## Background
Water, food and teaching laboratories that buy bench equipment from our catalogue still titrate long series of samples by hand. They need a robotic titration sample processor: a bench machine that takes a load of beakers, lowers stirrer, electrode and tubes into each in turn, and rinses the tools between samples. We expect to make 400 a year.

## Goals
- Take at least 30 glass beakers, 54 mm across and 70 mm tall, in one load, and at least ten of 65 mm in a second, exchangeable load.
- Loads change by hand without tools, go on one way only, and are recognised by the machine.
- Go from any beaker to any other within 20 s, without the tools touching glass.
- Raise the tools at least 200 mm, so that long electrodes can be fitted.
- Empty 100 mL from a beaker within 20 s.
- Notice a missing beaker.

## Constraints
- Tools weigh up to 1.5 kg, a full load of beakers 8 kg.
- Bench space is 600 mm wide and 750 mm deep, plugs included, under a shelf at 850 mm. Mass is at most 26 kg with all that holds both loads, but without beakers.
- Mains 230 V, 115 W; IEC 61010-1.
- Spilt dilute acid, alkali or rinse water must not reach mains parts. A power cut must not drop the tools. A trapped hand must come to no harm.
- Stirrer and electrode have the ISO 383 ground joint 14 (14.5 mm, taper 1:10); rinse tubes are 2.5 mm with M6 fittings.
- The titrator and three dosing drives plug in by eight-pin mini-DIN; two USB A ports are needed.
- Customers' 1 kg magnetic stirrer hooks over an upright lip 5 mm thick, and needs 4 mm of depth and 4 mm of room behind it.
- A splash shield can be added later.
- We have a general machine and assembly shop, and buy from foundries, forges, moulders, extruders, sheet-metal, printing, plating and electronics firms.

The designer's answer:

## What the brief asks of the machine

Three loads size the structure:

- **Rack:** 80 N of beakers, and a hand leaning 100 N on the rim.
- **Tools:** 15 N at the end of whatever reaches over the beakers.
- **A jam:** the lift's peak force of 200 N at the outer edge of the tool holder.

## Thirty beakers in 600 mm

An X-Y bridge would fit the bench, but it puts two sets of long slides over open beakers. I turn the beakers instead, so the main bearings sit under a cover.

| Choice | Taken | Rejected | Why it loses |
|---|---|---|---|
| Places | two rings, 20 + 14, and a swinging arm | one ring, fixed arm | 30 holes of 55 at 57 pitch need a radius of 273; with a 5.5 rim the plate is 611 across |
| Turntable drive | two belt stages, 25:1 | motor on the spindle | one 1.8° step is 6.5 mm at the outer ring |
| | | one belt stage | 16 × 25 = 400 teeth of 2 mm make a 255 mm pulley; the drum is 236 inside |
| Lift | Tr10 × 2 screw | toothed belt | about 3.3 kg rides on the lift, and 32 N would drop it in a power cut |

The rings lie at radii 207 and 144 in a rack 480 across. The swing axis stands 196 from the turntable's and the arm is 110 long. Over 84° it covers radii from 86 to 214, which includes the second rack's twelve places at 165.

## Turning the rack

A full rack has about 0.34 kg m². Reaching 20°/s in 0.25 s takes 0.34 × 1.4 = 0.5 N m. The motor gives 0.42 × 25 = 10.5 N m before losses; I rate the axis at 3 N m.

Two 6004 bearings stand 41 apart between centres. The leaning hand puts 100 × 240 / 41 = 585 N on each, against a static rating of about 5000 N.

The rack drops over a tall bolt of 14 in a hole of 16, then a short pin of 10 in a hole of 10.25 sets its angle. The two differ, so it seats one way only. One hand knob screws down whichever rack is on, and comes out to change them: with weight and pins alone, a hand's 100 N on the second rack's rim would bring 100 × (208 - 65) = 14 N m about the platter's edge, against 40 × 65 = 2.6 N m from the empty rack. Magnets under each rack give a six-place code to Hall sensors beneath the drum's top.

## Lifting without dropping

The screw's lead angle has a tangent of 2 / (π × 9) = 0.07, below the friction of about 0.15, so it locks itself and needs no brake. At 25 mm/s it turns at 750 rpm.

The carriage runs on two 12 mm rods, its bushes 74 apart. The arm with its tools, 18 N, hangs at most 200 in front of the rods and the head 90, together 4.5 N m, or 30 N on each bush. At mid-height the rods tilt by 4500 × 387 / (12 × 4.28e8) = 0.00034 rad, which is 0.07 mm at the tools, and about twice that near the ends of travel. The bushes' play adds 0.06 × 200 / 74 = 0.16 mm.

Two black jaws reach the carriage through slots in the tower's sides, not in the front that faces the beakers. Gutters in the foot plate lead splashes out again.

The lower stop tubes are 27 long, the upper ones 49. With 27 above as well, the jaws would stop 3 under the cap; the 22 more leave a finger 25. The carriage's flag stands as much higher, to reach the home switch.

## Swinging the tools

Two spur pairs, 18:66 and 12:72, give 22:1. The motor's 0.12 N m becomes 2.6 N m before losses, for a rating of 1 N m.

The head plate is 13 thick and cannot hold two 7 mm bearings, so a deck rises 8 from it and sets them 13 apart. In a jam each bears (200 × 141.5 + 18 × 110) / 13 = 2330 N, against a static rating of 2550 N.

The polypropylene arm sags 0.4 mm under 15 N (92 long, 36 × 13.5 section). The insert at its end takes the stirrer, a free joint 14 for the electrode, three rinse nozzles, a temperature probe and two tube tips.

## Keeping liquid from the mains

The platter's skirt hangs 3 below the top of the bearing housing it surrounds, so spills run off outside it. Sealant closes the 1 mm gap between drum and deck, and the tower's foot. Leads enter the tower through rubber bushes that stand 6 above its floor. Floor, connector panel and housing each have their own earth terminal, and the supply's terminals are covered.

## Materials and processes at 400 a year

| Pieces | Material | Process | What it asks of the shape |
|---|---|---|---|
| Base housing, drum | aluminium A356 | sand cast, machined | 1.2° draft; 5 mm walls in the housing |
| Tower profile, nose | aluminium 6063-T6 | extruded, ends milled | one section over 387 mm |
| Head, foot and top plates, carriage | aluminium 6061-T6 | milled | related seats in one set-up |
| Head cover | aluminium A356 | investment cast | 2.5 mm walls |
| Tower cap | ABS | injection moulded | 1° draft |
| Floor and panels | steel DC01 | laser; panels bent | clinch nuts for thin sheet |
| Shafts | stainless steel 303 | turned | centres or short overhangs |
| Swing and idler wheels | brass C360 | turned, hobbed | room for the hob to run out |
| Rack plates | PVC | routed | flat, open outlines |
| Arm, insert, nozzles | PP | milled or turned | generous sections |

## Bought parts, cables and hoses

Motors, belts, pulleys, bearings, rods, pumps, valves, supply and guide chain are bought. The chain carries the head's cable, the stirrer's and probe's leads and three rinse tubes. Clips hold the head's cable at both ends of the chain, and the two thin leads at its fixed end. One pump feeds the nozzles, whose rinsing of the tools has to be tested; the other empties the beaker through a suction tip that the user fits.

The two sockets on the tower differ in form, so their plugs cannot be swapped: the head's is mini-DIN, the stirrer's a round DC socket.

A stop button sits in the drum's front, 48 above the bench and 97 behind the rack's rim, as the mains plug at the back is out of reach from there. Its lead holds a relay on the main board, through which the turntable motor and the whole tower get their 24 V.

## Assembly and service

1. Drum, rail and stop button go on the base, then bearings, spindle and belts. The large pulleys have no flanges, so endless belts slide on from the side.
2. The lift is built on its foot plate, closed in by profile and nose, and bolted down.
3. The floor plate goes on with supply and main board.
4. Head, chain, arm and rack follow.

Floor plate and tower rear panel come out 100 mm on their leads, so the plugs on the main board and the tower's board can be reached.

## Check against the brief

The model that follows still lacks the arm's beaker sensor, the lift motor's fixed current limit, the grip on its screw, and checks on the rack's knob and the turntable's angle, and each of them holds up its release.

| Target | Verdict |
|---|---|
| 30 beakers; ten of 65 mm | met: 34, and 12 in holes of 66 |
| Racks by hand, one way, recognised | by hand and one way: met; recognition to be tested, with the magnets 13 above the sensors' board |
| Any beaker to any other in 20 s | to be tested: 100 / 25 + 180 / 20 + 100 / 25 = 17 s plus ramps, as the lift rises about 100 before anything turns |
| Tools clear of glass | to be tested: nozzle tips reach 23 from centre, the beaker's outside is at 27; seat play, beaker play and one step use about 2, and the glass's wall, still to be measured, must fit in the other 2 |
| 200 mm lift | met as drawn: 213 in all, about 203 from the working height over a 70 mm beaker; to be measured |
| 100 mL in 20 s | to be tested: 13 s at the pump's free flow of 450 mL/min |
| Missing beaker | outer ring to be tested, 11 from the tower's infrared windows; inner ring missed, as it stands 74 away behind the outer beakers; second rack to be tested, 47 away. A sensor on the arm, which reaches every place, must look down for the glass before the tools enter; its place among them has to be worked out. It can use the head's free M8 socket, and has to be tested on wet beakers |
| 1.5 kg tools, 8 kg beakers | to be tested: the polypropylene arm will creep under the tools, and the 5 mm PVC floor reaches 142 past the platter to the outer ring and will sag and creep; how far both may go has to be worked out, and each stiffened to suit |
| 600 × 750, under 850 | met with one rack on the machine and the other stored elsewhere: 480 × 640, and 722 with the chain's loop at its highest |
| 26 kg | to be tested: 23 estimated, with both racks empty |
| 230 V, 115 W | 230 V: met, as the supply takes 100 to 240 V; 115 W: to be tested: a 4 A fuse at 24 V is rated for 96 W, or 113 W from the mains if the supply is 85% efficient |
| No drop in a power cut | met by the screw |
| Spills, trapped hand, IEC 61010-1 | spills and IEC 61010-1: to be tested; trapped hand: missed until the force limit and the screw's grip below are in, and tested together with the finger gap and the stop button |
| Joints, tubes, ports | met: two joints of 14.5 at 1:10, M6 fittings for 2.5 tube, four eight-pin mini-DIN sockets, two USB A |
| Magnetic stirrer | met: lip 5 thick, 5 free behind and 5 deep |
| Splash shield | met: knobs and studs on the tower's sides |

The weak spots are these:

- The driver senses load and should stop the lift at 60 N. If that fails, 200 N is available. A fixed current limit must keep the motor's force, with the 32 N of weight that press down too, to what a trapped hand and the arm's screw seats bear; its value has to be worked out, as the same 32 N must still rise.
- When the stop button has cut the motors' 24 V, the screw still holds a trapped hand, and needs a grip to turn it back. On the screw's upper end a fixed grip would spin at 750 rpm outside the cap, so one that takes hold only in use, and lets no splash in, has to be worked out.
- The swing bearings have 9% in hand in a jam of 200 N, and the arm would give way before them: about 630 N on a screw's washer of 15 mm² is 42 MPa, more than polypropylene bears.
- The turntable counts steps from one index mark, without an encoder, so after several lost steps the tools could come down on glass. An encoder or more marks on the index disc must show them first.
- One knob serves both racks, and the machine does not notice when it is left off. A rack can then tip, so a sensor that blocks the drives without the knob has to be worked out.
- The temperature probe ends 14 under the arm and reaches only a full beaker, so the sample's temperature has to come from the titrator's electrode.

design.py (build123d, millimetres) builds the pieces and their assembly, and ends with product, the parts list, where each made piece names the folder of its shop programs. Its other words: bodies: what moves as one, the first standing still; joins: how the copies of a body hold; joints: a tree, each at 0 in the pose drawn; stops: copies that meet at the end of a range; loops: pins that close a linkage; couples: gears, screws, belts and cables; cables: drawn only; order: each copy with the way it comes from, and how far; show: about six seconds of the product at work; beside: lies by the product; carries: the load of its use; yearly: how many are made in a year; spec: the ratings, loads, sizes and flows of such a product; drives: what moves each axis; tools: tool points with their payload. Part 1 of 5:

FILE: design.py
"""Robotic sample processor: turntable with rack, one tower with lift and two pumps, swing head with titration arm."""
import math
from dataclasses import dataclass
from functools import cache

from build123d import *


# ---------------------------------------------------------------- holes and outlines
UP, DOWN, FRONT, BACK, LEFT, RIGHT = (0, 0, 1), (0, 0, -1), (0, -1, 0), (0, 1, 0), (-1, 0, 0), (1, 0, 0)
ON = (Align.CENTER, Align.CENTER, Align.MIN)
UNDER = (Align.CENTER, Align.CENTER, Align.MAX)
PITCH = {2: 0.4, 2.5: 0.45, 3: 0.5, 4: 0.7, 5: 0.8, 6: 1}  # ISO 261 coarse threads
CLEARANCE = {2: 2.4, 2.5: 2.9, 3: 3.4, 4: 4.5, 5: 5.5, 6: 6.6}  # ISO 273 medium
SUNK_HEAD = 2.24  # ISO 10642 head, in thread diameters
LEAD_IN = 0.5  # chamfer at the mouth of a seat
CLINCH = {3: (4.2, 6.3, 1.5), 5: (6.4, 8.7, 2)}  # self-clinching nuts: shank, body, its height


@dataclass(frozen=True)
class Holes:
    """Like holes: their mouths, the way that the drill goes, their diameter and depth."""
    at: list
    way: tuple
    d: float
    depth: float
    kind: str = "drilled"  # drilled, tapped, reamed, bored or flat-bottomed
    blind: bool = False
    sink: float = 0  # diameter of the countersink
    recess: tuple = (0, 0)  # diameter and depth of the counterbore

    def seats(self, lift=0):
        """Where the screws' heads bear; lift is the thickness of what lies on the mouths."""
        out = -Vector(self.way)
        return [Plane(Vector(p) + out * (lift - self.recess[1]), z_dir=out).location for p in self.at]


def clear(m, at, way, depth, sunk=False, recess=(0, 0)):
    return Holes(at, way, CLEARANCE[m], depth, sink=round(SUNK_HEAD * m, 2) * sunk, recess=recess)


def tapped(m, at, way, depth, blind=False):
    return Holes(at, way, m, depth, "tapped", blind)


def clinched(m, at, way, depth):
    """Seats for self-clinching nuts and standoffs, from the side that their screws come from."""
    return Holes(at, way, CLINCH[m][0], depth)


def fitted(d, at, way, depth, kind="bored", blind=False):
    """Seats with a lead-in."""
    return Holes(at, way, d, depth, kind, blind, d + 2 * LEAD_IN)


def drill(*groups):
    """Cuts the holes from the piece that is being built."""
    for h in groups:
        with Locations(*h.seats(h.recess[1] + 0.5)):
            Cylinder(h.d / 2, h.depth + (0.5 if h.blind else 1), align=UNDER, mode=Mode.SUBTRACT)
            if h.kind == "tapped" and h.blind:
                Cylinder((h.d - PITCH[h.d]) / 2, h.depth + 0.5 + 2 * PITCH[h.d], align=UNDER, mode=Mode.SUBTRACT)
            if h.sink:
                Cone(h.d / 2, h.sink / 2 + 0.5, (h.sink - h.d) / 2 + 0.5, align=UNDER, mode=Mode.SUBTRACT)
            if h.recess[0]:
                Cylinder(h.recess[0] / 2, h.recess[1] + 0.5, align=UNDER, mode=Mode.SUBTRACT)


def polar(r, angle, *z):
    return (r * math.cos(math.radians(angle)), r * math.sin(math.radians(angle)), *z)


def circle_of(r, count, first=0):
    return [polar(r, first + 360 * k / count) for k in range(count)]


def level(points, z):
    return [(x, y, z) for x, y in points]


def carried(place, *p):
    """Where a point of a piece lies when the piece stands at place."""
    return tuple((place * Pos(*p)).position)


def both_sides(*points):
    return [(side * p[0], *p[1:]) for p in points for side in (1, -1)]


def symmetric(half):
    """A closed outline from its right half."""
    return half + [(-p[0], *p[1:]) for p in half[::-1] if p[0]]


def outline(points):
    """A face within corners (x, y) or (x, y, corner radius)."""
    edges, ends = [], []
    for before, corner, after in zip(points[-1:] + points, points, points[1:] + points[:1]):
        p = Vector(*corner[:2])
        if len(corner) == 2:
            ends.append((p, p))
            continue
        a, b = (Vector(*before[:2]) - p).normalized(), (Vector(*after[:2]) - p).normalized()
        half = math.acos(a.dot(b)) / 2
        reach = corner[2] / math.tan(half)
        ends.append((p + a * reach, p + b * reach))
        edges.append(Edge.make_three_point_arc(ends[-1][0], p + (a + b).normalized() * corner[2] * (1 / math.sin(half) - 1), ends[-1][1]))
    edges += [Edge.make_line(u[1], v[0]) for u, v in zip(ends, ends[1:] + ends[:1]) if (u[1] - v[0]).length > 1e-6]
    face = Face(Wire(edges))
    return face if face.normal_at().Z > 0 else -face


def turned(profile):
    """A body of revolution about z from its half section (radius, height)."""
    with BuildPart() as body:
        revolve(Plane.XZ * outline(profile), Axis.Z)
    return body.part


def sleeve(outer, inner, length, edge=0.3):
    """Half section of a plain ring with broken outer edges."""
    r = outer / 2
    return [(inner / 2, 0), (r - edge, 0), (r, edge), (r, length - edge), (r - edge, length), (inner / 2, length)]


def gear_outline(module, teeth, shift, backlash):
    """Involute spur gear, 20 degrees, a tooth on +x."""
    pressure, pitch = math.radians(20), module * teeth / 2
    base, tip, root = pitch * math.cos(pressure), pitch + module * (1 + shift), pitch - module * (1.25 - shift)
    involute = lambda a: math.tan(a) - a
    half = lambda r: math.degrees((module * (math.pi / 2 + 2 * shift * math.tan(pressure)) - backlash) / (2 * pitch) + involute(pressure) - involute(math.acos(min(base / r, 1))))
    edges = []
    for k in range(teeth):
        at = lambda r, side, tooth=k: polar(r, 360 * tooth / teeth + side * half(r), 0)
        edges += [Edge.make_three_point_arc(*(at(r, side) for r in (root, (root + tip) / 2, tip))) for side in (-1, 1)]
        edges += [Edge.make_line(at(tip, -1), at(tip, 1)), Edge.make_line(at(root, 1), at(root, -1, k + 1))]
    face = Face(Wire(edges))
    return face if face.normal_at().Z > 0 else -face


# ---------------------------------------------------------------- axes
AXIS_DISTANCE = 196  # turntable to swing axis
LIFT_TRAVEL, LIFT_DOWN = 213, 48
LIFT_UP = LIFT_TRAVEL - LIFT_DOWN
SWING_RANGE, SWING_DRIVE_RANGE, SWING_POSE = 84, 122, 75  # from the line to the rack's centre
ARM_RADIUS = 110
RACK_POSE = 8  # how far place 1 stands past the tower

# ---------------------------------------------------------------- base
FOOT_D, FOOT_H = 36, 9
FLOOR_T = 3
FLOOR_PULL = 100  # the service loops in its leads let the floor plate come so far out, to reach the plugs on the main board
RIM_Z = FOOT_H + FLOOR_T
DECK_Z, DECK_T, PAD_Z, BASE_PARTING = 84, 5, 86, 80
BASE_HALF, BASE_REAR, HOOD_REAR, BASE_WALL = 137, 317, 353, 5
CAST_DRAFT = 1.2
HOOD_CHEEK = [(BASE_REAR, RIM_Z - 1), (321, 37, 12), (339, 46, 12), (HOOD_REAR + 0.5, 64), (HOOD_REAR + 0.5, RIM_Z - 1)]
PORT_HALF, PORT_TOP = 113, 60  # opening for the connector panel
TOWER_Y = 286  # the lead screw's axis; tower pieces are measured from it
PAD = (96, 108, 11)  # width, depth and middle of the tower's seat
MOTOR_WINDOW = (62, 47, 7)  # width, depth, corner radius
TOWER_BOLTS = both_sides((34, -31), (22, 55))
TOWER_DOWELS = both_sides((39, -12))
SENSOR_WAY, SENSOR_WAY_D = (0, -32), 12  # the lead's plug passes, and a slit bush closes the hole round the lead
LEAD_WAYS, LEAD_WAY_ROOM = both_sides((30, 14.5)), 18  # the same for the tower's bus and the lift motor's lead; the deck clears the bushes' lips
BUSH_KERB, BUSH_GRIP = 6, 0.3  # the bushes stand so far above the tower's floor, and their bores are so much under their leads
BASE_EARTH, EARTH_BOSS_H, EARTH_LAND = (-40, 0), 3, 12  # each earth point has a land of this diameter that is masked from the coat
TOWER_SEAL = 1.5  # a fillet of sealant round the tower's foot
NOSE_PORTS = both_sides((25, -35))  # the nose's screws
BASE_BOSSES = both_sides((128, 70), (128, 185), (128, 298))
BOSS_R = 6
LUG_ANGLES, LUG_R, LUG_W, LUG_Z, LUG_SCREW_Z = (65, 115), 135, 18, 60, 69

DRUM_R, DRUM_BORE_R, DRUM_TOP, DRUM_TOP_T = 125, 118, 134, 7
DRUM_GAP, SEAL_FROM = 1, 2  # to the deck; sealant fills it from this angle on, so that no spill reaches the supply
DRUM_LINES, LINE_W, LINE_DEEP = (36, 60), 0.8, 0.4
DRUM_BOSSES = circle_of(117, 4, 45)
BEAD_R, BEAD_TOP = 130, 103  # the rail's seat leaves a gap behind it for a stirrer's clamp
RAIL_Z, RAIL_H, RAIL_T, RAIL_GAP = 87, 21, 5, 2
RAIL_R = BEAD_R + 0.1
RAIL_ANGLES, RAIL_SCREW_Z = [-90 + 72 * k for k in range(-2, 3)], 96
HUB_D, HUB_FLANGE_D, HUB_FLANGE_T, HUB_L = 60, 88, 5, 51
HUB_SCREWS, HUB_FOOT_SCREWS = circle_of(37, 4), circle_of(25.5, 4, 45)

in_tower = lambda points: [(x, y + TOWER_Y) for x, y in points]
BASE_FLOOR_TAPS = tapped(4, level(BASE_BOSSES, RIM_Z), UP, 10, True)
BASE_BOLT_HOLES = clear(5, level(in_tower(TOWER_BOLTS), PAD_Z), DOWN, PAD_Z - DECK_Z + DECK_T)
BASE_DOWEL_HOLES = fitted(3.98, level(in_tower(TOWER_DOWELS), PAD_Z), DOWN, BASE_BOLT_HOLES.depth, "reamed")
BASE_CABLE_HOLE = Holes(level(in_tower([SENSOR_WAY]), PAD_Z), DOWN, SENSOR_WAY_D, BASE_BOLT_HOLES.depth)
BASE_LEAD_HOLES = Holes(level(in_tower(LEAD_WAYS), PAD_Z), DOWN, LEAD_WAY_ROOM, BASE_BOLT_HOLES.depth + 3, "bored")
BASE_EARTH_TAP = tapped(4, level(in_tower([BASE_EARTH]), DECK_Z - DECK_T - EARTH_BOSS_H), UP, BASE_BOLT_HOLES.depth + EARTH_BOSS_H)
BASE_LUG_HOLES = [clear(5, [polar(LUG_R, a, LUG_SCREW_Z)], polar(-1, a, 0), LUG_R - DRUM_R, True) for a in LUG_ANGLES]
DRUM_FLOOR_TAPS = tapped(4, level(DRUM_BOSSES, RIM_Z), UP, 10, True)
DRUM_HUB_TAPS = tapped(4, level(HUB_SCREWS, DRUM_TOP), DOWN, DRUM_TOP_T)
DRUM_CABLE_HOLE = Holes([(0, DRUM_R, 45)], FRONT, 20, 9)
BUTTON_D, BUTTON_HEAD, BUTTON_DEEP, BUTTON_Z, BUTTON_WALL = 16, 30, 38, 48, 5.7  # the stop button: thread, head, length behind its seat, height; the wall left between the flats for head and nut
DRUM_BUTTON_HOLE = Holes([(0, -DRUM_R, BUTTON_Z)], BACK, BUTTON_D + 0.3, 9, recess=(BUTTON_HEAD + 2, 1.5))
DRUM_BUTTON_FLAT = Holes([(0, 12 - DRUM_R, BUTTON_Z)], FRONT, 30, 12 - DRUM_BUTTON_HOLE.recess[1] - BUTTON_WALL, "flat", True)  # for the nut, from inside
DRUM_SIDE_HOLES = [*(tapped(4, [polar(BEAD_R, a, RAIL_SCREW_Z)], polar(-1, a, 0), 14) for a in RAIL_ANGLES),
                   *(tapped(5, [polar(DRUM_R, a, LUG_SCREW_Z)], polar(-1, a, 0), 9) for a in LUG_ANGLES), DRUM_CABLE_HOLE, DRUM_BUTTON_HOLE, DRUM_BUTTON_FLAT]
RAIL_HOLES = [clear(4, [polar(RAIL_R + RAIL_T, a, RAIL_SCREW_Z - RAIL_Z)], polar(-1, a, 0), RAIL_T, True) for a in RAIL_ANGLES]
DRUM_PROFILE = [(HUB_D / 2, DRUM_TOP - LEAD_IN), (HUB_D / 2 + LEAD_IN, DRUM_TOP), (DRUM_R - 2, DRUM_TOP), (DRUM_R, DRUM_TOP - 2), (DRUM_R, BEAD_TOP), (BEAD_R - 0.8, BEAD_TOP), (BEAD_R, BEAD_TOP - 0.8),
                (BEAD_R, RAIL_Z), (DRUM_R, RAIL_Z), (DRUM_R, RIM_Z + 0.5), (DRUM_R - 0.5, RIM_Z), (HUB_D / 2, RIM_Z)]

# Floor, supply and sockets
FEET = both_sides((96, -44), (118, 272))
SUPPLY_AT, SUPPLY_SIZE, SUPPLY_STEP, SUPPLY_PITCH = (-69, 193), (97, 129, 30), 17, 9.5
SUPPLY_SCREWS = both_sides((38.5, 52.5), (38.5, -52.5))
SUPPLY_TERMINALS = [(40.75 - SUPPLY_PITCH * k, 56, 19.5) for k in range(7)]  # L, N, earth, 0 V, 0 V, 24 V, 24 V
VENT_SLOT, VENTS = (50, 4), [(60, 140 + 10 * k) for k in range(7)]
EARTH_AT, PANEL_EARTH, LUG_T, LOCK_WASHER, EARTH_NUT_T = (-98, 277), (-104, 20), 0.8, (7.6, 4.1, 0.9), 3.2  # DIN 127 B and ISO 4032, M4
TOOTH_WASHER = (8, 4.3, 0.5)  # DIN 6798 A, M4, as clamped: it lies between the bare land and the first lug
PANEL_Y, PANEL_HALF, PANEL_H, PANEL_FLANGE, SHEET_T, BEND_R = 310, 116, 52, 19, 1.5, 1.5
PANEL_SCREWS = [(x, -12) for x in (-105, -35, 25, 90)]
INLET_X, INLET_Z, INLET_CUT, INLET_PITCH = -70, 26, (27.5, 32, 2), 40  # IEC 60320 C14
BOARD_T = 1.6
MAIN_BOARD, MAIN_AT, MAIN_LIFT = (124, 90), (54, 263), 7
MAIN_SCREWS = [*both_sides((57, -40), (57, 24)), (-11, 24)]
DIN_X, USB_X, SOCKET_DEEP, DIN_AXIS, USB_CUT = [-44 + 22 * k for k in range(4)], 46, 13, 6.5, (15, 16, 1)  # controller, three bus sockets
DIN_LUGS, DIN_LUG_D, USB_LUGS, USB_LUG_D = [(-5.6, 2), (5.6, 2), (0, 3.5)], 1.6, both_sides((6.57, 2.84), (6.57, -2.84)), 2.3  # the shells' solder lugs
USB_DEEP, USB_FACE = 17, 13.1  # Wuerth 61400826021: its length, and its face from the middle of its lugs
DIN_Y, USB_Y = MAIN_BOARD[1] / 2 - SOCKET_DEEP / 2, MAIN_BOARD[1] / 2 - USB_FACE
MAIN_PLUGS = {"supply": (-53, -25), "stop": (-44, -39), "motor": (-30, -39), "index": (-11, -39), "code": (11, -39), "beaker": (37, -39), "tower": (-11, 10)}
FLOOR_SCREW_HOLES = clear(4, level(BASE_BOSSES + DRUM_BOSSES, 0), UP, FLOOR_T)
FLOOR_SUPPLY_HOLES = clear(3, [(x + SUPPLY_AT[0], y + SUPPLY_AT[1], 0) for x, y in SUPPLY_SCREWS], UP, FLOOR_T)
FLOOR_FOOT_SEATS = clinched(5, level(FEET, 0), UP, FLOOR_T)
FLOOR_BOARD_SEATS = clinched(3, [(x + MAIN_AT[0], y + MAIN_AT[1], FLOOR_T) for x, y in MAIN_SCREWS], DOWN, FLOOR_T)
FLOOR_PANEL_TAPS = tapped(3, [(x, y + PANEL_Y, FLOOR_T) for x, y in PANEL_SCREWS], DOWN, FLOOR_T)
FLOOR_EARTH_TAP = tapped(4, [(*EARTH_AT, 0)], UP, FLOOR_T)
PANEL_INLET_SEATS = clinched(3, [(INLET_X + side * INLET_PITCH / 2, 0, INLET_Z) for side in (1, -1)], FRONT, SHEET_T)
PANEL_EARTH_SEAT = Holes([(PANEL_EARTH[0], -SHEET_T, PANEL_EARTH[1])], BACK, 4, SHEET_T)

# ---------------------------------------------------------------- turntable drive
MAIN_BEARING, COUNTER_BEARING, SCREW_BEARING, SWING_BEARING = (20, 42, 12, 27), (8, 22, 7, 12.5), (8, 16, 5, 10.6), (17, 30, 7, 21.2)  # 6004, 608, 688, 6903
HUB_Z = DRUM_TOP - HUB_L  # its foot, where the drive plate lies
HUB_LIP, HUB_BORE_L = 37, 53
HUB_SPACER_L = HUB_BORE_L - 2 * MAIN_BEARING[2]
HUB_PROFILE = [(MAIN_BEARING[1] / 2 + 0.5, 0), (HUB_D / 2 - 0.55, 0), (HUB_D / 2 - 0.05, 0.5), (HUB_D / 2 - 0.05, HUB_L), (HUB_FLANGE_D / 2, HUB_L),
               (HUB_FLANGE_D / 2, HUB_L + HUB_FLANGE_T - 0.5), (HUB_FLANGE_D / 2 - 0.5, HUB_L + HUB_FLANGE_T), (HUB_LIP / 2, HUB_L + HUB_FLANGE_T),
               (HUB_LIP / 2, HUB_BORE_L), (MAIN_BEARING[1] / 2, HUB_BORE_L), (MAIN_BEARING[1] / 2, 0.5)]
HUB_FLANGE_HOLES = clear(4, level(HUB_SCREWS, HUB_L + HUB_FLANGE_T), DOWN, HUB_FLANGE_T, True)
HUB_FOOT_TAPS = tapped(4, level(HUB_FOOT_SCREWS, 0), UP, 10, True)
DRIVE_PLATE_T, BELT_SLACK = 4, 3
GT2 = dict(pitch=2, width=6, back=0.38, land=0.25, tooth=[(0.22, 0.7), (0.48, 0.47), (0.68, 0)], groove=(0.75, 1.3, 1.1), face=7, flange=1)
HTD = dict(pitch=3, width=9, back=0.8, land=0.38, tooth=[(0.35, 1.15), (0.65, 0.94), (0.88, 0.55), (1.1, 0)], groove=(1.28, 2, 1.8), face=10.3, flange=1.2)
FAST_STAGE, SLOW_STAGE = (16, 80, 116), (18, 90, 110)  # teeth of small pulley, large pulley and belt: 25 to 1 in all


def centre_distance(form, stage):
    r1, r2 = (n * form["pitch"] / math.tau for n in stage[:2])
    c = stage[2] * form["pitch"] / 4
    for _ in range(30):
        a = math.asin((r2 - r1) / c)
        c = (stage[2] * form["pitch"] - r1 * (math.pi - 2 * a) - r2 * (math.pi + 2 * a)) / (2 * math.cos(a))
    return c


COUNTER_X = centre_distance(HTD, SLOW_STAGE)
MOTOR_WAY = 120  # from the countershaft to the motor
MOTOR_XY = tuple(Vector(COUNTER_X, 0) + Vector(polar(centre_distance(GT2, FAST_STAGE), MOTOR_WAY)))[:2]
FAST_PULLEY_Z, SLOW_PULLEY_Z, INDEX_Z = 76.5, 61.5, 66  # the hubs' upper ends
FAST_HUB, SLOW_HUB = 6, 7.5
FAST_BELT_Z = FAST_PULLEY_Z - FAST_HUB - GT2["flange"] - GT2["face"] / 2
SLOW_BELT_Z = SLOW_PULLEY_Z - SLOW_HUB - HTD["flange"] - HTD["face"] / 2
SPINDLE_NUT_Z = SLOW_BELT_Z - HTD["face"] / 2 - HTD["flange"]
INDEX_R, INDEX_T, INDEX_ANGLE = 30, 1, 180
SWITCH_SCREWS, SWITCH_FOOT_T = [(3, 7), (3, -7)], 3
COUNTER_FLANGE_D, COUNTER_BODY_D, COUNTER_L, COUNTER_BORE_L, COUNTER_LIP = 72, 28, 27, 25, 19
COUNTER_SPACER_L = COUNTER_BORE_L - 2 * COUNTER_BEARING[2]
COUNTER_SCREWS = circle_of(31.5, 3)  # outside the large pulley, so that the belt is tightened in place
COUNTER_PROFILE = [(COUNTER_BEARING[1] / 2 + 0.4, 0), (COUNTER_FLANGE_D / 2, 0), (COUNTER_FLANGE_D / 2, 6.5), (COUNTER_FLANGE_D / 2 - 0.5, 7), (COUNTER_BODY_D / 2, 7),
                   (COUNTER_BODY_D / 2, COUNTER_L - 0.5), (COUNTER_BODY_D / 2 - 0.5, COUNTER_L), (COUNTER_LIP / 2, COUNTER_L), (COUNTER_LIP / 2, COUNTER_BORE_L),
                   (COUNTER_BEARING[1] / 2, COUNTER_BORE_L), (COUNTER_BEARING[1] / 2, 0.4)]
COUNTER_TAPS = tapped(4, level(COUNTER_SCREWS, 0), UP, 7)
COUNTERSHAFT_L, COUNTERSHAFT_FLAT = 67, (3.5, 35)  # length under the head; height and length of the flat
CENTRE_HOLE = (3, 2.6)  # 60 degrees, for the tailstock
COUNTERSHAFT_PROFILE = [(0, CENTRE_HOLE[1]), (CENTRE_HOLE[0] / 2, 0), (3.5, 0), (4, 0.5), (4, COUNTERSHAFT_L), (6, COUNTERSHAFT_L), (6, COUNTERSHAFT_L + 2.5), (5.5, COUNTERSHAFT_L + 3), (0, COUNTERSHAFT_L + 3)]
SPINDLE_END, SPINDLE_SEAT, SPINDLE_FLANGE, PLATTER_Z, RACK_Z, PILOT_TOP = 23, 42, 140, 145, 151, 155.5  # heights above the bench
SPINDLE_KEY, SPINDLE_KEYWAY = (6, 25, 57.5), 12.8  # DIN 6885: width, length, height of its middle; it drives the pulley and clocks the index disc
COLLAR_NOTCH = (8, 4)  # width and depth, over the key's upper end
SPINDLE_PROFILE = [(0, SPINDLE_END + CENTRE_HOLE[1]), (CENTRE_HOLE[0] / 2, SPINDLE_END), (6.9, SPINDLE_END), (8, SPINDLE_END + 1.1), (8, SPINDLE_SEAT - 3), (6.8, SPINDLE_SEAT - 3), (6.8, SPINDLE_SEAT), (9.5, SPINDLE_SEAT), (10, SPINDLE_SEAT + 0.5),
                   (10, HUB_Z + HUB_BORE_L), (13, HUB_Z + HUB_BORE_L), (13, SPINDLE_FLANGE), (20.5, SPINDLE_FLANGE), (21, SPINDLE_FLANGE + 0.5), (21, PLATTER_Z),
                   (9.98, PLATTER_Z), (9.98, PILOT_TOP - 1), (9, PILOT_TOP), (0, PILOT_TOP)]
PLATTER_SCREWS = circle_of(16, 3, 40)
SPINDLE_FLANGE_TAPS = tapped(4, level(PLATTER_SCREWS, PLATTER_Z), DOWN, PLATTER_Z - SPINDLE_FLANGE)
PLATTER_DOWEL = polar(16, 100)  # the platter goes on one way only
SPINDLE_DOWEL_HOLE = Holes([(*PLATTER_DOWEL, PLATTER_Z)], DOWN, 3.98, PLATTER_Z - SPINDLE_FLANGE, "reamed")
SPINDLE_TOP_TAP = tapped(6, [(0, 0, PILOT_TOP)], DOWN, 14, True)
PLATTER_R, PLATTER_T, PLATTER_SKIRT = 65, RACK_Z - PLATTER_Z, (47, 9)
PLATTER_PROFILE = [(10, LEAD_IN), (10 + LEAD_IN, 0), (PLATTER_SKIRT[0], 0), (PLATTER_SKIRT[0], -PLATTER_SKIRT[1]), (PLATTER_R - 0.5, -PLATTER_SKIRT[1]), (PLATTER_R, 0.5 - PLATTER_SKIRT[1]),
                   (PLATTER_R, PLATTER_T - 1), (PLATTER_R - 1, PLATTER_T), (10, PLATTER_T)]
# The tall bolt leads a rack down in a wide hole, where it cannot wedge; the short pin clocks it. Their sizes differ, so a rack seats one way only.
GUIDE_BOLTS, BOLT_D, BOLT_H, BOLT_PLAY = circle_of(55, 2, 160), 14, 14, 2
PIN_D, PIN_H, SEAT_PLAY = 10, 9, 0.25
BOLT_SHANK = [(0, -10), (3.5, -10), (4.02, -9), (4.02, 0)]
BOLT_PROFILE = [*BOLT_SHANK, (BOLT_D / 2, 0), (BOLT_D / 2, BOLT_H - 1.5), (BOLT_D / 2 - 1.5, BOLT_H), (0, BOLT_H)]
PIN_PROFILE = [*BOLT_SHANK, (PIN_D / 2, 0), (PIN_D / 2, 3), (PIN_D / 2 - 2, PIN_H), (0, PIN_H)]
PLATTER_DOWEL_HOLE = Holes([(*PLATTER_DOWEL, PLATTER_T)], DOWN, 4.03, PLATTER_T, "reamed")
PLATTER_HOLES = clear(4, level(PLATTER_SCREWS, PLATTER_T), DOWN, PLATTER_T, True)
PLATTER_BOLT_HOLES = fitted(8, level(GUIDE_BOLTS, PLATTER_T), DOWN, PLATTER_T + PLATTER_SKIRT[1], "reamed")
CODE_R, CODE_PITCH, CODE_BOARD, CODE_SPACER, CODE_DROP = 90, 14, (92, 26), 3, 14  # the magnets hang this far under a rack's seat: 13 mT at the sensors
CODE_PLACES, CODE_SCREWS, CODE_PLUG = [(CODE_PITCH * (k - 2.5), 0) for k in range(6)], both_sides((41, 8)), (0, 9)
NEMA17, NEMA14 = (42.3, 31, 4.5), (35, 26, 4)  # side, pitch of the M3 holes, corner; both have a pilot of 22
motor_screws = lambda frame: both_sides((frame[1] / 2, frame[1] / 2), (frame[1] / 2, -frame[1] / 2))
switch_screws = lambda place: [carried(place, x, y, 0) for x, y in SWITCH_SCREWS]
DRIVE_OUTLINE = [(-46, 22, 8), (-46, -36, 12), (70, -36, 12), (114, -9, 8), (114, 9, 8), (56, 92, 8), (10, 66, 8)]
INDEX_SWITCH = Rot(0, 0, INDEX_ANGLE) * Pos(INDEX_R + 1, 0, 0) * Rot(180, 0, 0)
DRIVE_HUB_HOLES = clear(4, level(HUB_FOOT_SCREWS, 0), UP, DRIVE_PLATE_T)
DRIVE_SWITCH_TAPS = tapped(2.5, switch_screws(INDEX_SWITCH), UP, DRIVE_PLATE_T)
DRUM_CODE_TAPS = tapped(3, [(x, y - CODE_R, DRUM_TOP - DRUM_TOP_T) for x, y in CODE_SCREWS], UP, 4.2, True)

# ---------------------------------------------------------------- racks
RACK_R, RACK_FLOOR_R, RACK_FLOOR_T, RACK_TOP_T, POST_L, POST_D = 240, 234, 5, 4, 42, 17
BEAKER_HOLE, RACK_OPENING, RACK_ROUND, RACK_LEAD_IN = 55, 140, 2, 1  # the top plates' rims are rounded, and their openings chamfered
OUTER_ROW = circle_of(207, 20, 90 + RACK_POSE)
INNER_ROW = circle_of(144, 14, 108 + RACK_POSE)
POSTS = [polar(172, 108 + RACK_POSE + 360 / 14 * k + half) for k in (2.5, 4.5, 6.5) for half in (0, 180)]
HANDLE_SCREWS, HANDLE_H, HANDLE_R, HANDLE_LINE = circle_of(24, 3, 100), 53, 34, 44  # a fine line runs round the grip
HANDLE_BORE, HANDLE_WEB = 16.5, 28  # the knob's stud passes the web under the bore; one knob serves both racks
STUD_L, STUD_IN = 55, 14  # the stud, and its length in the knob
HANDLE_PROFILE = [(CLEARANCE[6] / 2, 0), (40, 0), (40, 1.5), (19, 26, 14), (HANDLE_R, 40, 7), (HANDLE_R, 50.5, 7), (22, HANDLE_H), (HANDLE_BORE / 2, HANDLE_H),
                  (HANDLE_BORE / 2, HANDLE_WEB), (CLEARANCE[6] / 2, HANDLE_WEB)]
HANDLE_TAPS = tapped(4, level(HANDLE_SCREWS, 0), UP, 12, True)
KNOB_PROFILE = [(0, -20), (7.5, -20), (8, -19.5), (8, 0), (20, 0), (20, 2), (23.5, 2), (23.5, 13, 2), (6, 14), (0, 14)]
KNOB_TAP = tapped(6, [(0, 0, -20)], UP, 15, True)
POST_TAPS = [tapped(4, [(0, 0, 0)], UP, 14, True), tapped(4, [(0, 0, POST_L)], DOWN, 14, True)]
HOLDER_SIZE, HOLDER_SCREWS, MAGNET, RACK_CODE = (110, 16, CODE_DROP), both_sides((48, 0)), (8, 4), (0, 2, 5)
CODE_ROW = Rot(0, 0, RACK_POSE) * Pos(0, -CODE_R, 0)  # every rack's magnets lie here, over the sensors when the turntable stands at its index
HOLDER_PLACE = CODE_ROW * Pos(0, 0, -HOLDER_SIZE[2])
HOLDER_TAPS = tapped(4, level(HOLDER_SCREWS, 0), UP, HOLDER_SIZE[2])
HOLDER_POCKETS = Holes(level(CODE_PLACES, 0), UP, MAGNET[0] + 0.1, MAGNET[1], "flat", True)
SEAT_HOLES = lambda t: [Holes([(*p, t)], DOWN, d, t) for p, d in zip([(0, 0), *GUIDE_BOLTS], (20 + SEAT_PLAY, BOLT_D + BOLT_PLAY, PIN_D + SEAT_PLAY))]
FOOT_RING = (250, 9.6, CODE_DROP + 1)  # PVC pipe: diameter, wall, length; the rack stands on it on the bench, and it passes 2 over the drum
FOOT_RING_SCREWS = circle_of((FOOT_RING[0] - FOOT_RING[1]) / 2, 4, 108 + RACK_POSE + 360 / 28)
FOOT_RING_TAPS = tapped(4, level(FOOT_RING_SCREWS, FOOT_RING[2]), DOWN, FOOT_RING[2])
RACK_RING_SCREWS = clear(4, level(FOOT_RING_SCREWS, RACK_FLOOR_T), DOWN, RACK_FLOOR_T, True)
RACK_FLOOR_SCREWS = clear(4, level(POSTS + HANDLE_SCREWS, 0), UP, RACK_FLOOR_T, True)
RACK_HOLDER_SCREWS = clear(4, [carried(HOLDER_PLACE, x, y, HOLDER_SIZE[2] + RACK_FLOOR_T) for x, y in HOLDER_SCREWS], DOWN, RACK_FLOOR_T, True)
RACK_TOP_SCREWS = clear(4, level(POSTS, RACK_TOP_T), DOWN, RACK_TOP_T, True)
SPARE_AT, SPARE_R, TRAY_R, TRAY_T, TRAY_FLOOR, TRAY_RIM, SPARE_TOP_T = (397, -166), 207, 208, 20, 16, 6, 5
SPARE_ROW, SPARE_HOLE, SPARE_TURN = circle_of(165, 12, 90 + RACK_POSE), 66, 2
SPARE_RING = (225, 10.8, 41)  # PVC pipe: diameter, wall, length
SPARE_SCREWS = circle_of((SPARE_RING[0] - SPARE_RING[1]) / 2, 3, 90 + RACK_POSE)
SPARE_RING_TAPS = [tapped(4, level(SPARE_SCREWS, 0), UP, 14, True), tapped(4, level(SPARE_SCREWS, SPARE_RING[2]), DOWN, 14, True)]
SPARE_RING_HOLE = Holes([polar(SPARE_RING[0] / 2, -84, 20)], polar(-1, -84, 0), 6, SPARE_RING[1])
TRAY_HUB_R, TRAY_RECESS = 80, Holes([(0, 0, 0)], UP, 2 * PLATTER_R + 4, CODE_DROP, "bored", True)  # it sinks over the platter
TRAY_SCREWS = clear(4, level(SPARE_SCREWS, 0), UP, TRAY_FLOOR, True)
TRAY_KNOB_SCREWS = clear(4, level(HANDLE_SCREWS, CODE_DROP), UP, TRAY_T - CODE_DROP, True)
TRAY_POCKETS, SPARE_CODE = Holes([carried(CODE_ROW, *p, 0) for p in CODE_PLACES], UP, HOLDER_POCKETS.d, HOLDER_POCKETS.depth, "flat", True), (1, 3)
SPARE_TOP_SCREWS = clear(4, level(SPARE_SCREWS, SPARE_TOP_T), DOWN, SPARE_TOP_T, True)

# ---------------------------------------------------------------- tower
FOOT_PLATE_T, TOP_PLATE_T, TOP_Z = 12, 10, 485
TOWER_Z = PAD_Z + FOOT_PLATE_T
TOWER_L = TOP_Z - TOWER_Z
TOWER_HALF, TOWER_FRONT, TOWER_REAR, TOWER_WALL = 45, -15.5, 63, 3
NOSE_HALF, NOSE_FRONT, NOSE_REAR, NOSE_WALL = 41, -41, -21.5, 2.5  # the jaws run 1 clear of the nose, and of both lips of each slot
WEB_Y, WEB_T = 26.5, 2.5
INSIDE = TOWER_HALF - TOWER_WALL
TOWER_PORTS = both_sides((37.5, 27), (37.5, 44))
RIB_X, RIB_T = 21.5, 6.5  # the web is thicker under the board's standoffs
TOWER_SECTION = symmetric([(RIB_X, WEB_Y, 1), (RIB_X, WEB_Y + WEB_T - RIB_T, 2), (INSIDE, WEB_Y + WEB_T - RIB_T, 1), (INSIDE, 15, 1), (INSIDE - 3, 13, 1), (INSIDE - 3, 4, 1), (INSIDE, 2, 1), (INSIDE, TOWER_FRONT, 0.5),
                           (TOWER_HALF, TOWER_FRONT, 1.5), (TOWER_HALF, TOWER_REAR, 1), (INSIDE, TOWER_REAR, 0.5), (INSIDE, 48.5, 1), (INSIDE - 9, 48.5, 2), (INSIDE - 9, 39.5, 2), (INSIDE, 39.5, 2),
                           (INSIDE, 31.5, 2), (INSIDE - 9, 31.5, 1.2), (INSIDE - 9, WEB_Y + WEB_T, 1)])
NOSE_IN, RIB_Y = NOSE_FRONT + NOSE_WALL, -30
NOSE_SECTION = symmetric([(NOSE_HALF, NOSE_FRONT, 5), (NOSE_HALF, NOSE_REAR, 0.5), (NOSE_HALF - NOSE_WALL, NOSE_REAR, 0.5), (NOSE_HALF - NOSE_WALL, NOSE_IN, 2.5), (29.5, NOSE_IN, 1), (29.5, -30.5, 2),
                          (20.5, -30.5, 2), (20.5, NOSE_IN, 1), (15, NOSE_IN, 1), (15, RIB_Y, 0.5), (9, RIB_Y, 0.5), (9, NOSE_IN, 1)])
TOWER_OUTLINE = [(NOSE_HALF, NOSE_FRONT, 5), (NOSE_HALF, TOWER_FRONT - 3, 6), (TOWER_HALF, TOWER_FRONT + 1, 3), (TOWER_HALF, TOWER_REAR, 1)]
TONGUE_HALF, TONGUE_Y = 21, 67  # carries the chain's fixed end
TOP_STEP = (0, 8)  # here the top plate widens onto the side walls
TOP_OUTLINE = symmetric([TOWER_OUTLINE[0], (NOSE_HALF, TOP_STEP[0], 6), (TOWER_HALF, TOP_STEP[1], 6), (TOWER_HALF, TOWER_REAR, 2), (TONGUE_HALF + 4, TOWER_REAR, 6), (TONGUE_HALF, TONGUE_Y, 1)])
WINDOW_Z, WINDOW_PITCH, WINDOW_D = 216, 9, 6
BEAKER_BOARD, BEAKER_SCREWS, BEAKER_PLUG = (32, 64), both_sides((12, 0)), (0, -26)
KNOB_Y, KNOB_Z, STUD_Z = 8.5, 464, 423.5
PANEL_SCREW_Y, PANEL_SCREW_Z, REAR_FLANGE = 57, (110, 160, 217, 370), 12
TOWER_BOARD, TOWER_BOARD_Z, TOWER_SCREWS, TOWER_LIFT = (62, 150), 318, both_sides((26, 70), (26, 0), (26, -70)), 5
TOWER_PLUGS = {"bus": (-8, -69), "lift": (14, -57), "head": (-12, -57), "stirrer": (-22, -45), "home": (0, 69), "pump 1": (-14, 58), "valve 1": (-22, -8), "pump 2": (14, 69), "valve 2": (-14, 69)}
HOME_SWITCH = Plane((0, WEB_Y, TOWER_L - 22), x_dir=UP, z_dir=FRONT).location
ROD_X, ROD_D, ROD_L, ROD_SEAT, ROD_SEAT_D = 25, 12, 400, 5, 12.02
RODS = both_sides((ROD_X, 0))
DRAIN_X, DRAIN_Y, DRAIN_W, DRAIN_DEEP = 23, (NOSE_REAR + TOWER_FRONT) / 2, TOWER_FRONT - NOSE_REAR, 2  # a gutter under each slot leads splashes back out
SILL_X, SILL_Y, SILL_W = 37, 64, 10  # a rebate under the rear panel: what runs down either face of the panel drips off outside
in_height = lambda z: z - TOWER_Z
TOWER_END_TAPS = [tapped(4, level(TOWER_PORTS, 0), UP, 12, True), tapped(4, level(TOWER_PORTS, TOWER_L), DOWN, 12, True)]
TOWER_PANEL_HOLES = [clear(3, [(side * TOWER_HALF, PANEL_SCREW_Y, in_height(z)) for z in PANEL_SCREW_Z], (-side, 0, 0), TOWER_WALL, True) for side in (1, -1)]
TOWER_KNOB_TAPS, TOWER_STUD_TAPS = ([tapped(4, [(side * TOWER_HALF, KNOB_Y, in_height(z))], (-side, 0, 0), 6) for side in (1, -1)] for z in (KNOB_Z, STUD_Z))
TOWER_BOARD_TAPS = tapped(3, [(x, WEB_Y + WEB_T, in_height(TOWER_BOARD_Z) + y) for x, y in TOWER_SCREWS], FRONT, RIB_T)
TOWER_SWITCH_TAPS = tapped(2.5, switch_screws(HOME_SWITCH), BACK, WEB_T)
LEAD_THICK, LEAD_THIN = 4.5, 2.5  # the motors' and the bus's leads; the sensors'
GROMMET_D, GROMMET_BORE = 13, LEAD_THICK - BUSH_GRIP  # the leads' plugs pass the hole, and the grommet is slit
TOWER_CABLE_HOLES = Holes([(0, WEB_Y, TOWER_L - 39), *both_sides((8.5, WEB_Y, 30))], BACK, GROMMET_D, WEB_T)  # lift switch, bus and lift motor
NOSE_END_TAPS = [tapped(4, level(NOSE_PORTS, 0), UP, 12, True), tapped(4, level(NOSE_PORTS, TOWER_L), DOWN, 12, True)]
NOSE_WINDOWS = Holes([(0, NOSE_FRONT, in_height(WINDOW_Z) + k * WINDOW_PITCH) for k in (-1, 0, 1)], BACK, WINDOW_D, NOSE_WALL, "reamed")
NOSE_BOARD_TAPS = tapped(3, [(x, RIB_Y, in_height(WINDOW_Z) + y) for x, y in BEAKER_SCREWS], FRONT, 6, True)
FOOT_PORT_HOLES = clear(4, level(TOWER_PORTS + NOSE_PORTS, 0), UP, FOOT_PLATE_T, True)
FOOT_ROD_HOLES = clear(5, level(RODS, 0), UP, FOOT_PLATE_T, True)
FOOT_MOTOR_HOLES = clear(3, level(motor_screws(NEMA17), FOOT_PLATE_T), DOWN, FOOT_PLATE_T, recess=(6, 4))
FOOT_BOLT_TAPS = tapped(5, level(TOWER_BOLTS, 0), UP, FOOT_PLATE_T)
FOOT_DOWEL_HOLES = Holes(level(TOWER_DOWELS, 0), UP, 4.1, 8, "reamed", True)
FOOT_CABLE_HOLES = Holes(level([SENSOR_WAY, *LEAD_WAYS], FOOT_PLATE_T), DOWN, SENSOR_WAY_D, FOOT_PLATE_T)
PILOT_BORE = 22.1  # NEMA 14 and 17
FOOT_PILOT_SEAT = fitted(PILOT_BORE, [(0, 0, 0)], UP, FOOT_PLATE_T)
FOOT_ROD_SEATS = fitted(ROD_SEAT_D, level(RODS, FOOT_PLATE_T), DOWN, ROD_SEAT, blind=True)
TOP_BEARING_SEAT = fitted(SCREW_BEARING[1] - 0.01, [(0, 0, 0)], UP, SCREW_BEARING[2], blind=True)  # it only steadies the screw, whose shoulder stays clear: the motor takes the thrust
TOP_PORT_HOLES = clear(4, level(TOWER_PORTS + NOSE_PORTS, TOP_PLATE_T), DOWN, TOP_PLATE_T, True)
TOP_ROD_HOLES = fitted(ROD_D + 0.03, level(RODS, 0), UP, TOP_PLATE_T, "reamed")
TOP_SCREW_HOLE = Holes([(0, 0, 0)], UP, 13, TOP_PLATE_T)
CAP_SCREW_X, CAP_SCREW_Z, CHAIN_SCREW_X = 34, 5, 16
TOP_CAP_TAPS = [tapped(3, both_sides((CAP_SCREW_X, NOSE_FRONT, CAP_SCREW_Z)), BACK, 8, True), tapped(3, both_sides((CAP_SCREW_X, TOWER_REAR, CAP_SCREW_Z)), FRONT, 8, True)]
TOP_CHAIN_TAPS = tapped(3, both_sides((CHAIN_SCREW_X, TONGUE_Y, CAP_SCREW_Z)), FRONT, 9, True)
CAP_WALL, CAP_PLAY, CAP_DRAFT, CAP_LOW, CAP_RIM, CAP_ROUND = 2.5, 0.7, 1, -16.5, -2, 1.4
CAP_BEVEL = 2  # round its lower edge: it turns a finger out as the jaws come up, and they stop 25 under it
CAP_TOP = [(-46, 13), (-16, 31, 60), (10, 38.5, 90), (40, 42, 120), (70, 38.5)]  # side view, from the tower's upper end
CAP_EDGE = [(-60, CAP_RIM), (9, CAP_RIM), (25, CAP_LOW), (80, CAP_LOW)]
CAP_NOTCH = (TONGUE_HALF + 7, TOP_PLATE_T + 0.5)
CAP_SKIN = CAP_WALL + CAP_PLAY - (CAP_SCREW_Z - CAP_LOW) * math.tan(math.radians(CAP_DRAFT))  # from the top plate to the cap's outside, at the screws
CAP_HOLES = [clear(3, both_sides((CAP_SCREW_X, NOSE_FRONT - CAP_SKIN, CAP_SCREW_Z)), BACK, CAP_WALL, True), clear(3, both_sides((CAP_SCREW_X, TOWER_REAR + CAP_SKIN, CAP_SCREW_Z)), FRONT, CAP_WALL, True)]
COLLAR_PROFILE = sleeve(20, 4.5, 5, 0.8)
SHIELD_KNOB_H, SHIELD_KNOB_DISH = 15, (12, 1)  # the recess in its end: diameter, depth

SHIELD_KNOB_PROFILE = [(0, 0), (6, 0), (6, 4), (8.2, 4), (9, 4.8), (9, SHIELD_KNOB_H - 1), (8, SHIELD_KNOB_H), (SHIELD_KNOB_DISH[0] / 2, SHIELD_KNOB_H),
                       (SHIELD_KNOB_DISH[0] / 2, SHIELD_KNOB_H - SHIELD_KNOB_DISH[1]), (0, SHIELD_KNOB_H - SHIELD_KNOB_DISH[1])]
SHIELD_KNOB_TAP = tapped(4, [(0, 0, 0)], UP, 10, True)
STUD_PROFILE = [(2.25, 0), (9.5, 0), (9.5, 3.2), (8.7, 4), (4.5, 4), (4.5, 8), (2.25, 8)]
WINDOW_PROFILE = [(0, 0), (WINDOW_D / 2 - 0.02, 0), (WINDOW_D / 2 - 0.02, NOSE_WALL - 0.4), (WINDOW_D / 2 - 0.3, NOSE_WALL), (0, NOSE_WALL)]

# Rear of the tower: pumps, valves and sockets at (x, height)
PUMPS, VALVES, TOWER_SOCKETS = [(12.5, 422), (-12.5, 209)], [(20, 285), (-20, 350)], [(17, 128), (-17, 128)]  # the head's mini-DIN and the stirrer's round socket take no plug but their own
PUMP_TURNS, JACK_D, JACK_FACE = (0, 180), 8, 2  # pump 1 delivers upward, to the nozzles; pump 2 downward, to waste
PUMP_SIDE, PUMP_HEAD, PUMP_COVER, PUMP_MOTOR, PUMP_PORT_Y, PUMP_PORT = 47, 23, 4, (36, 28), 13, 46
PUMP_SCREWS, VALVE_SCREWS, SOCKET_SCREWS = both_sides((19, 19), (19, -19)), [(9.5, 9.5), (-9.5, -9.5)], [(0, 11.5), (0, -11.5)]
VALVE_SIDE, VALVE_T, VALVE_COIL, VALVE_PORT, SOCKET_D = 25, 22, (16, 11), 26, 13
PUMP_GASKET, VALVE_GASKET, GASKET_SEAT = (46, PUMP_MOTOR[0], 1), (23, VALVE_COIL[0], 1), 0.8  # they close the panel's openings: outside, bore, thickness; as squeezed
PANEL_PULL = 100  # the service loops in its leads let the panel come so far out, to reach the plugs on the board
REAR_GAP = 0.3  # all round: room for both coats and the bends
REAR_HALF = INSIDE - REAR_GAP
on_rear = lambda places, screws: [(x - u, TOWER_REAR, in_height(z) + v) for x, z in places for u, v in screws]
REAR_PUMP_SEATS = clinched(3, on_rear(PUMPS, PUMP_SCREWS), FRONT, SHEET_T)
REAR_VALVE_SEATS = clinched(3, on_rear(VALVES, VALVE_SCREWS), FRONT, SHEET_T)
REAR_SOCKET_SEATS = clinched(3, on_rear(TOWER_SOCKETS[:1], SOCKET_SCREWS), FRONT, SHEET_T)
REAR_SIDE_SEATS = [clinched(3, [(side * REAR_HALF, PANEL_SCREW_Y, in_height(z)) for z in PANEL_SCREW_Z], (-side, 0, 0), SHEET_T) for side in (1, -1)]
REAR_SEATS = [REAR_PUMP_SEATS, REAR_VALVE_SEATS, REAR_SOCKET_SEATS, *REAR_SIDE_SEATS]
REAR_OPENINGS = [(PUMPS, PUMP_MOTOR[0] + 1), (VALVES, VALVE_COIL[0] + 1), (TOWER_SOCKETS[:1], SOCKET_D + 0.4), (TOWER_SOCKETS[1:], JACK_D + 0.3)]

# ---------------------------------------------------------------- lift
CARRIAGE_Z, CARRIAGE_L, CARRIAGE_HALF, CARRIAGE_FRONT, CARRIAGE_REAR = 180, 84, 37, -16.5, 13.5
BUSH = (12.12, 14, 12, 20, 1)  # bore, outside, length, flange, its thickness; pressed in, the bore closes to 12.06 (E10)
POLYMER_OVERSIZE, BRONZE_OVERSIZE = 0.06, 0.03  # of bushes as sold
BUFFER_D, BUFFER_T = 21, 6
STOP_L = CARRIAGE_Z - LIFT_DOWN - BUSH[4] - BUFFER_T - TOWER_Z
UPPER_STOP_L = TOP_Z - CARRIAGE_Z - CARRIAGE_L - LIFT_UP - BUSH[4] - BUFFER_T  # longer, to leave a finger room between jaws and cap
STOP_TUBE = (16, 1.5)
LEAD_D, LEAD, NUT = 10, 2, (25, 4, 14, 16)  # Tr10x2; the nut's flange, its thickness, barrel, its length
NUT_SCREWS = circle_of(9.75, 4, 45)
JAW_Z, JAW_L, JAW_T, JAW_IN, JAW_TONGUE, JAW_TONGUE_T = 223, 70, 5, 42, 6, 4
JAW_SIDE = [(CARRIAGE_FRONT, 0), (CARRIAGE_FRONT, JAW_L), (-55, JAW_L, 1), (-55, 50, 6), (-34, 0, 2)]  # on the lower buffers the slope is 4 clear of the rack's rim
JAW_FIXING, JAW_HEAD_Y, JAW_HEAD_Z = [(12.5, 7), (12.5, 35)], -50.5, (51.5, 65.5)
LIFT_FLAG = symmetric([(17.5, -5, 1.5), (17.5, 5, 1.5), (4, 5, 1), (4, 38, 1)])
FLAG_SCREWS, FLAG_Z, FLAG_T = both_sides((12.5, 0)), CARRIAGE_L - 6, 1
CARRIAGE_BORES = [fitted(BUSH[1], level(RODS, 0), UP, CARRIAGE_L, "reamed"), fitted(NUT[2] + 0.25, [(0, 0, 0)], UP, CARRIAGE_L, "drilled")]
CARRIAGE_UPPER_SEATS = fitted(BUSH[1], level(RODS, CARRIAGE_L), DOWN, BUSH[2], "reamed")
CARRIAGE_NUT_TAPS = tapped(3, level(NUT_SCREWS, 0), UP, 8, True)
CARRIAGE_JAW_TAPS = tapped(4, both_sides(*((x, CARRIAGE_FRONT, JAW_Z - CARRIAGE_Z + z) for x, z in JAW_FIXING)), BACK, 9, True)
CARRIAGE_FLAG_TAPS = tapped(3, [(x, CARRIAGE_REAR, FLAG_Z) for x, _ in FLAG_SCREWS], FRONT, 7, True)
jaw_holes = lambda side: [clear(4, [(side * x, CARRIAGE_FRONT - JAW_TONGUE_T, z) for x, z in JAW_FIXING], BACK, JAW_TONGUE_T, True),
                          clear(3, [(side * (JAW_IN + JAW_T), JAW_HEAD_Y, z) for z in JAW_HEAD_Z], (-side, 0, 0), JAW_T, True)]

# ---------------------------------------------------------------- swing head; plate and cover are measured from their seam, the gearing from the plate's deck
HEAD_Z, HEAD_T, EAR_T = JAW_Z + JAW_L, 13, 23
HEAD_DECK, DECK_PLAY, DECK_CORNERS = 8, 0.5, (14, 24)  # the deck rises into the cover, to set the bearings apart; its rear corners pass the cover's bosses
SWITCH_STEP = (-22, 2.5)  # the switch stands before this line, so far under the deck
HEAD_NOSE_R, HEAD_REAR, HEAD_CORNER, EAR_FRONT, EAR_REAR, NOTCH_HALF, NOTCH_Y = 36, 33, 5, 35, 45, 27, 33.5
COVER_H, COVER_WALL, COVER_EDGE = 76, 2.5, 3.5
HEAD_HALF = JAW_IN - 0.08  # room for the paint of plate and jaws
COVER_SCREWS, COVER_BOSS_R = both_sides((35.5, 26.5)), 4.2
GROMMET_AT, SENSOR_SOCKET_AT, COVER_HOLE = (-13, 21), (4, 21), 8
# The bearings stand 13 apart. The lift's peak of 200 N and the arm's 18 N, at the ring's edge, put 2300 N on each, under their static rating of 2550 N.
SWING_LIP, SWING_SHOULDER, SWING_BORE_L = 27, 20, HEAD_DECK + HEAD_T - 1
SWING_SPACER_L = SWING_BORE_L - 2 * SWING_BEARING[2]
RETAINER, RETAINER_SCREWS, RETAINER_NOTCH = (41, SWING_LIP, 1), circle_of(17.5, 3, 92.5), 7  # the notch passes the pinion shaft
MODULE, BACKLASH, FIRST_PAIR, SECOND_PAIR, SHIFT = 0.5, 0.04, (18, 66), (12, 72), 0.4  # 22 to 1
LAY_R, LAY_ANGLE = MODULE * sum(SECOND_PAIR) / 2, 32.5
LAY_XY, LAY_BUSH = polar(LAY_R, LAY_ANGLE), (4.03, 8, 4)
LAY_JOURNAL = 3.98  # 4 f7: pressed in, the bushes close to 4 H7 (ISO 2795)
LAY_FLOAT, LAY_REACH = 0.2, 3.4  # end float at each shoulder; the lower journal ends clear of its blind seat's floor
WHEEL_HUB_H, WHEEL_H, IDLER_Z, IDLER_T, POST_H, MOTOR_PLATE_T = 3.5, 9.5, 14.5, 5, 27.5, 6
SWING_MOTOR_L, WHEEL_SEAT = 26, 12
HEAD_POSTS = [(-8, 24.5), polar(28.5, 330), polar(28.5, 215)]  # their spigots locate the motor plate
POST_R, SPIGOT_D, SPIGOT_L, POST_WASHER = 3.5, 5, (6, 5), (7, 3.2, 0.5)  # pressed in below, a slip fit above; ISO 7089, M3
SPIGOT_TIGHT, SPIGOT_PLAY = 0.03, 0.03  # in the head plate and in the motor plate
HEAD_POST_PROFILE = [(0, -SPIGOT_L[0]), (SPIGOT_D / 2 - 0.4, -SPIGOT_L[0]), ((SPIGOT_D + SPIGOT_TIGHT) / 2, 0.5 - SPIGOT_L[0]), ((SPIGOT_D + SPIGOT_TIGHT) / 2, 0), (POST_R, 0), (POST_R, POST_H),
                     ((SPIGOT_D - SPIGOT_PLAY) / 2, POST_H), ((SPIGOT_D - SPIGOT_PLAY) / 2, POST_H + SPIGOT_L[1] - 0.4), (SPIGOT_D / 2 - 0.4, POST_H + SPIGOT_L[1]), (0, POST_H + SPIGOT_L[1])]
HEAD_POST_TAP = tapped(3, [(0, 0, POST_H + SPIGOT_L[1])], DOWN, 11.5, True)
MOTOR_PLATE_OUTLINE = [(-16, 30, 4), (-28.5, -18.5, 4), (0, -30, 12), (29, -17, 5), (30, 22, 6)]
TIE_AT, TIE_HOLE_D, TIE_ANGLE = (-12.5, -21), 3.4, 248  # a tie through the motor plate and round its edge holds the switch's lead
TIE_BEARS = (1.1, 3.7)  # from the hole's axis: where the strap lies in the hole, and on the plate's edge
SWING_SWITCH = Rot(0, 0, 270) * Pos(25, 0, HEAD_DECK - SWITCH_STEP[1])
SWING_FLAG, FLAG_PIN_R, FLAG_BORE = [(-9, -9, 8), (4, -9, 8), (17, -2, 1), (24, -2, 0.5), (24, 2, 0.5), (17, 2, 1), (4, 9, 8), (-9, 9, 8)], 12, 12.1
FLAG_ANGLE = 360 - SWING_RANGE  # from the key; a pin in the wheel sets it
WHEEL_PIN_HOLE = Holes([polar(FLAG_PIN_R, FLAG_ANGLE, WHEEL_H)], DOWN, 1.98, WHEEL_H - WHEEL_HUB_H, "reamed")
END_PLATE_R, END_PLATE_T = 8.5, 2.5  # it centres the flag, and presses it flat on the wheel's face
LIMIT_R, LIMIT_W, LIMIT_DEEP = 25, 6.5, 4  # the limit screws' groove
LIMIT_SPREAD = SWING_DRIVE_RANGE - SWING_RANGE - 2  # this arm's second screw stops it 3 past home, with the flag still in the switch
DISC_D, DISC_T, DISC_Z = 36, 4, -26
DISC_SCREWS, DRIVE_PIN = circle_of(14, 3, 60), (14, 0)
SWING_KEY = (4, 8, 4.2)  # DIN 6885: width, length, height of its middle
SWING_SHAFT_PROFILE = [(0, DISC_Z), (DISC_D / 2 - 0.5, DISC_Z), (DISC_D / 2, DISC_Z + 0.5), (DISC_D / 2, DISC_Z + DISC_T), (SWING_SHOULDER / 2, DISC_Z + DISC_T), (SWING_SHOULDER / 2, -SWING_BORE_L),
                       (SWING_BEARING[0] / 2, -SWING_BORE_L), (SWING_BEARING[0] / 2, -0.8), (SWING_BEARING[0] / 2 - 0.5, -0.3), (WHEEL_SEAT / 2, -0.3),
                       (WHEEL_SEAT / 2, WHEEL_H - 0.7), (WHEEL_SEAT / 2 - 0.4, WHEEL_H - 0.3), (0, WHEEL_H - 0.3)]
DISC_TAPS = tapped(2, level(DISC_SCREWS, DISC_Z), UP, DISC_T)
DISC_PIN_HOLE = Holes([(*DRIVE_PIN, DISC_Z)], UP, 2.98, DISC_T, "reamed")
SWING_SHAFT_TAP = tapped(4, [(0, 0, WHEEL_H - 0.3)], DOWN, 9, True)
tip_r = lambda teeth, shift=0: MODULE * (teeth / 2 + 1 + shift)
WHEEL_PROFILE = [(WHEEL_SEAT / 2 + 0.01, 0.3), (WHEEL_SEAT / 2 + 0.3, 0), (SWING_SHOULDER / 2, 0), (SWING_SHOULDER / 2, WHEEL_HUB_H), (tip_r(SECOND_PAIR[1], -SHIFT), WHEEL_HUB_H),
                 (tip_r(SECOND_PAIR[1], -SHIFT), WHEEL_H), (WHEEL_SEAT / 2 + 0.01, WHEEL_H)]
LAY_PROFILE = [(0, -LAY_REACH), (1.7, -LAY_REACH), (LAY_JOURNAL / 2, 0.3 - LAY_REACH), (LAY_JOURNAL / 2, LAY_FLOAT), (2.515, LAY_FLOAT), (2.515, WHEEL_HUB_H - 0.5), (tip_r(SECOND_PAIR[0], SHIFT), WHEEL_HUB_H - 0.5),
               (tip_r(SECOND_PAIR[0], SHIFT), IDLER_Z), (2.515, IDLER_Z), (2.515, IDLER_Z + IDLER_T), (2.4, IDLER_Z + IDLER_T + 0.5), (2.4, POST_H - LAY_FLOAT), (LAY_JOURNAL / 2, POST_H - LAY_FLOAT),
               (LAY_JOURNAL / 2, POST_H + LAY_BUSH[2] - 0.3), (1.7, POST_H + LAY_BUSH[2]), (0, POST_H + LAY_BUSH[2])]
IDLER_BORE, PINION_BORE, PINION_T, GEAR_LEAD_IN = 5, 5.02, 6, 0.6
PINION_NECK, PINION_HUB, PINION_L = (3.75, 12), 5.5, 17  # the neck's radius and end, where the hob runs out; the hub's radius
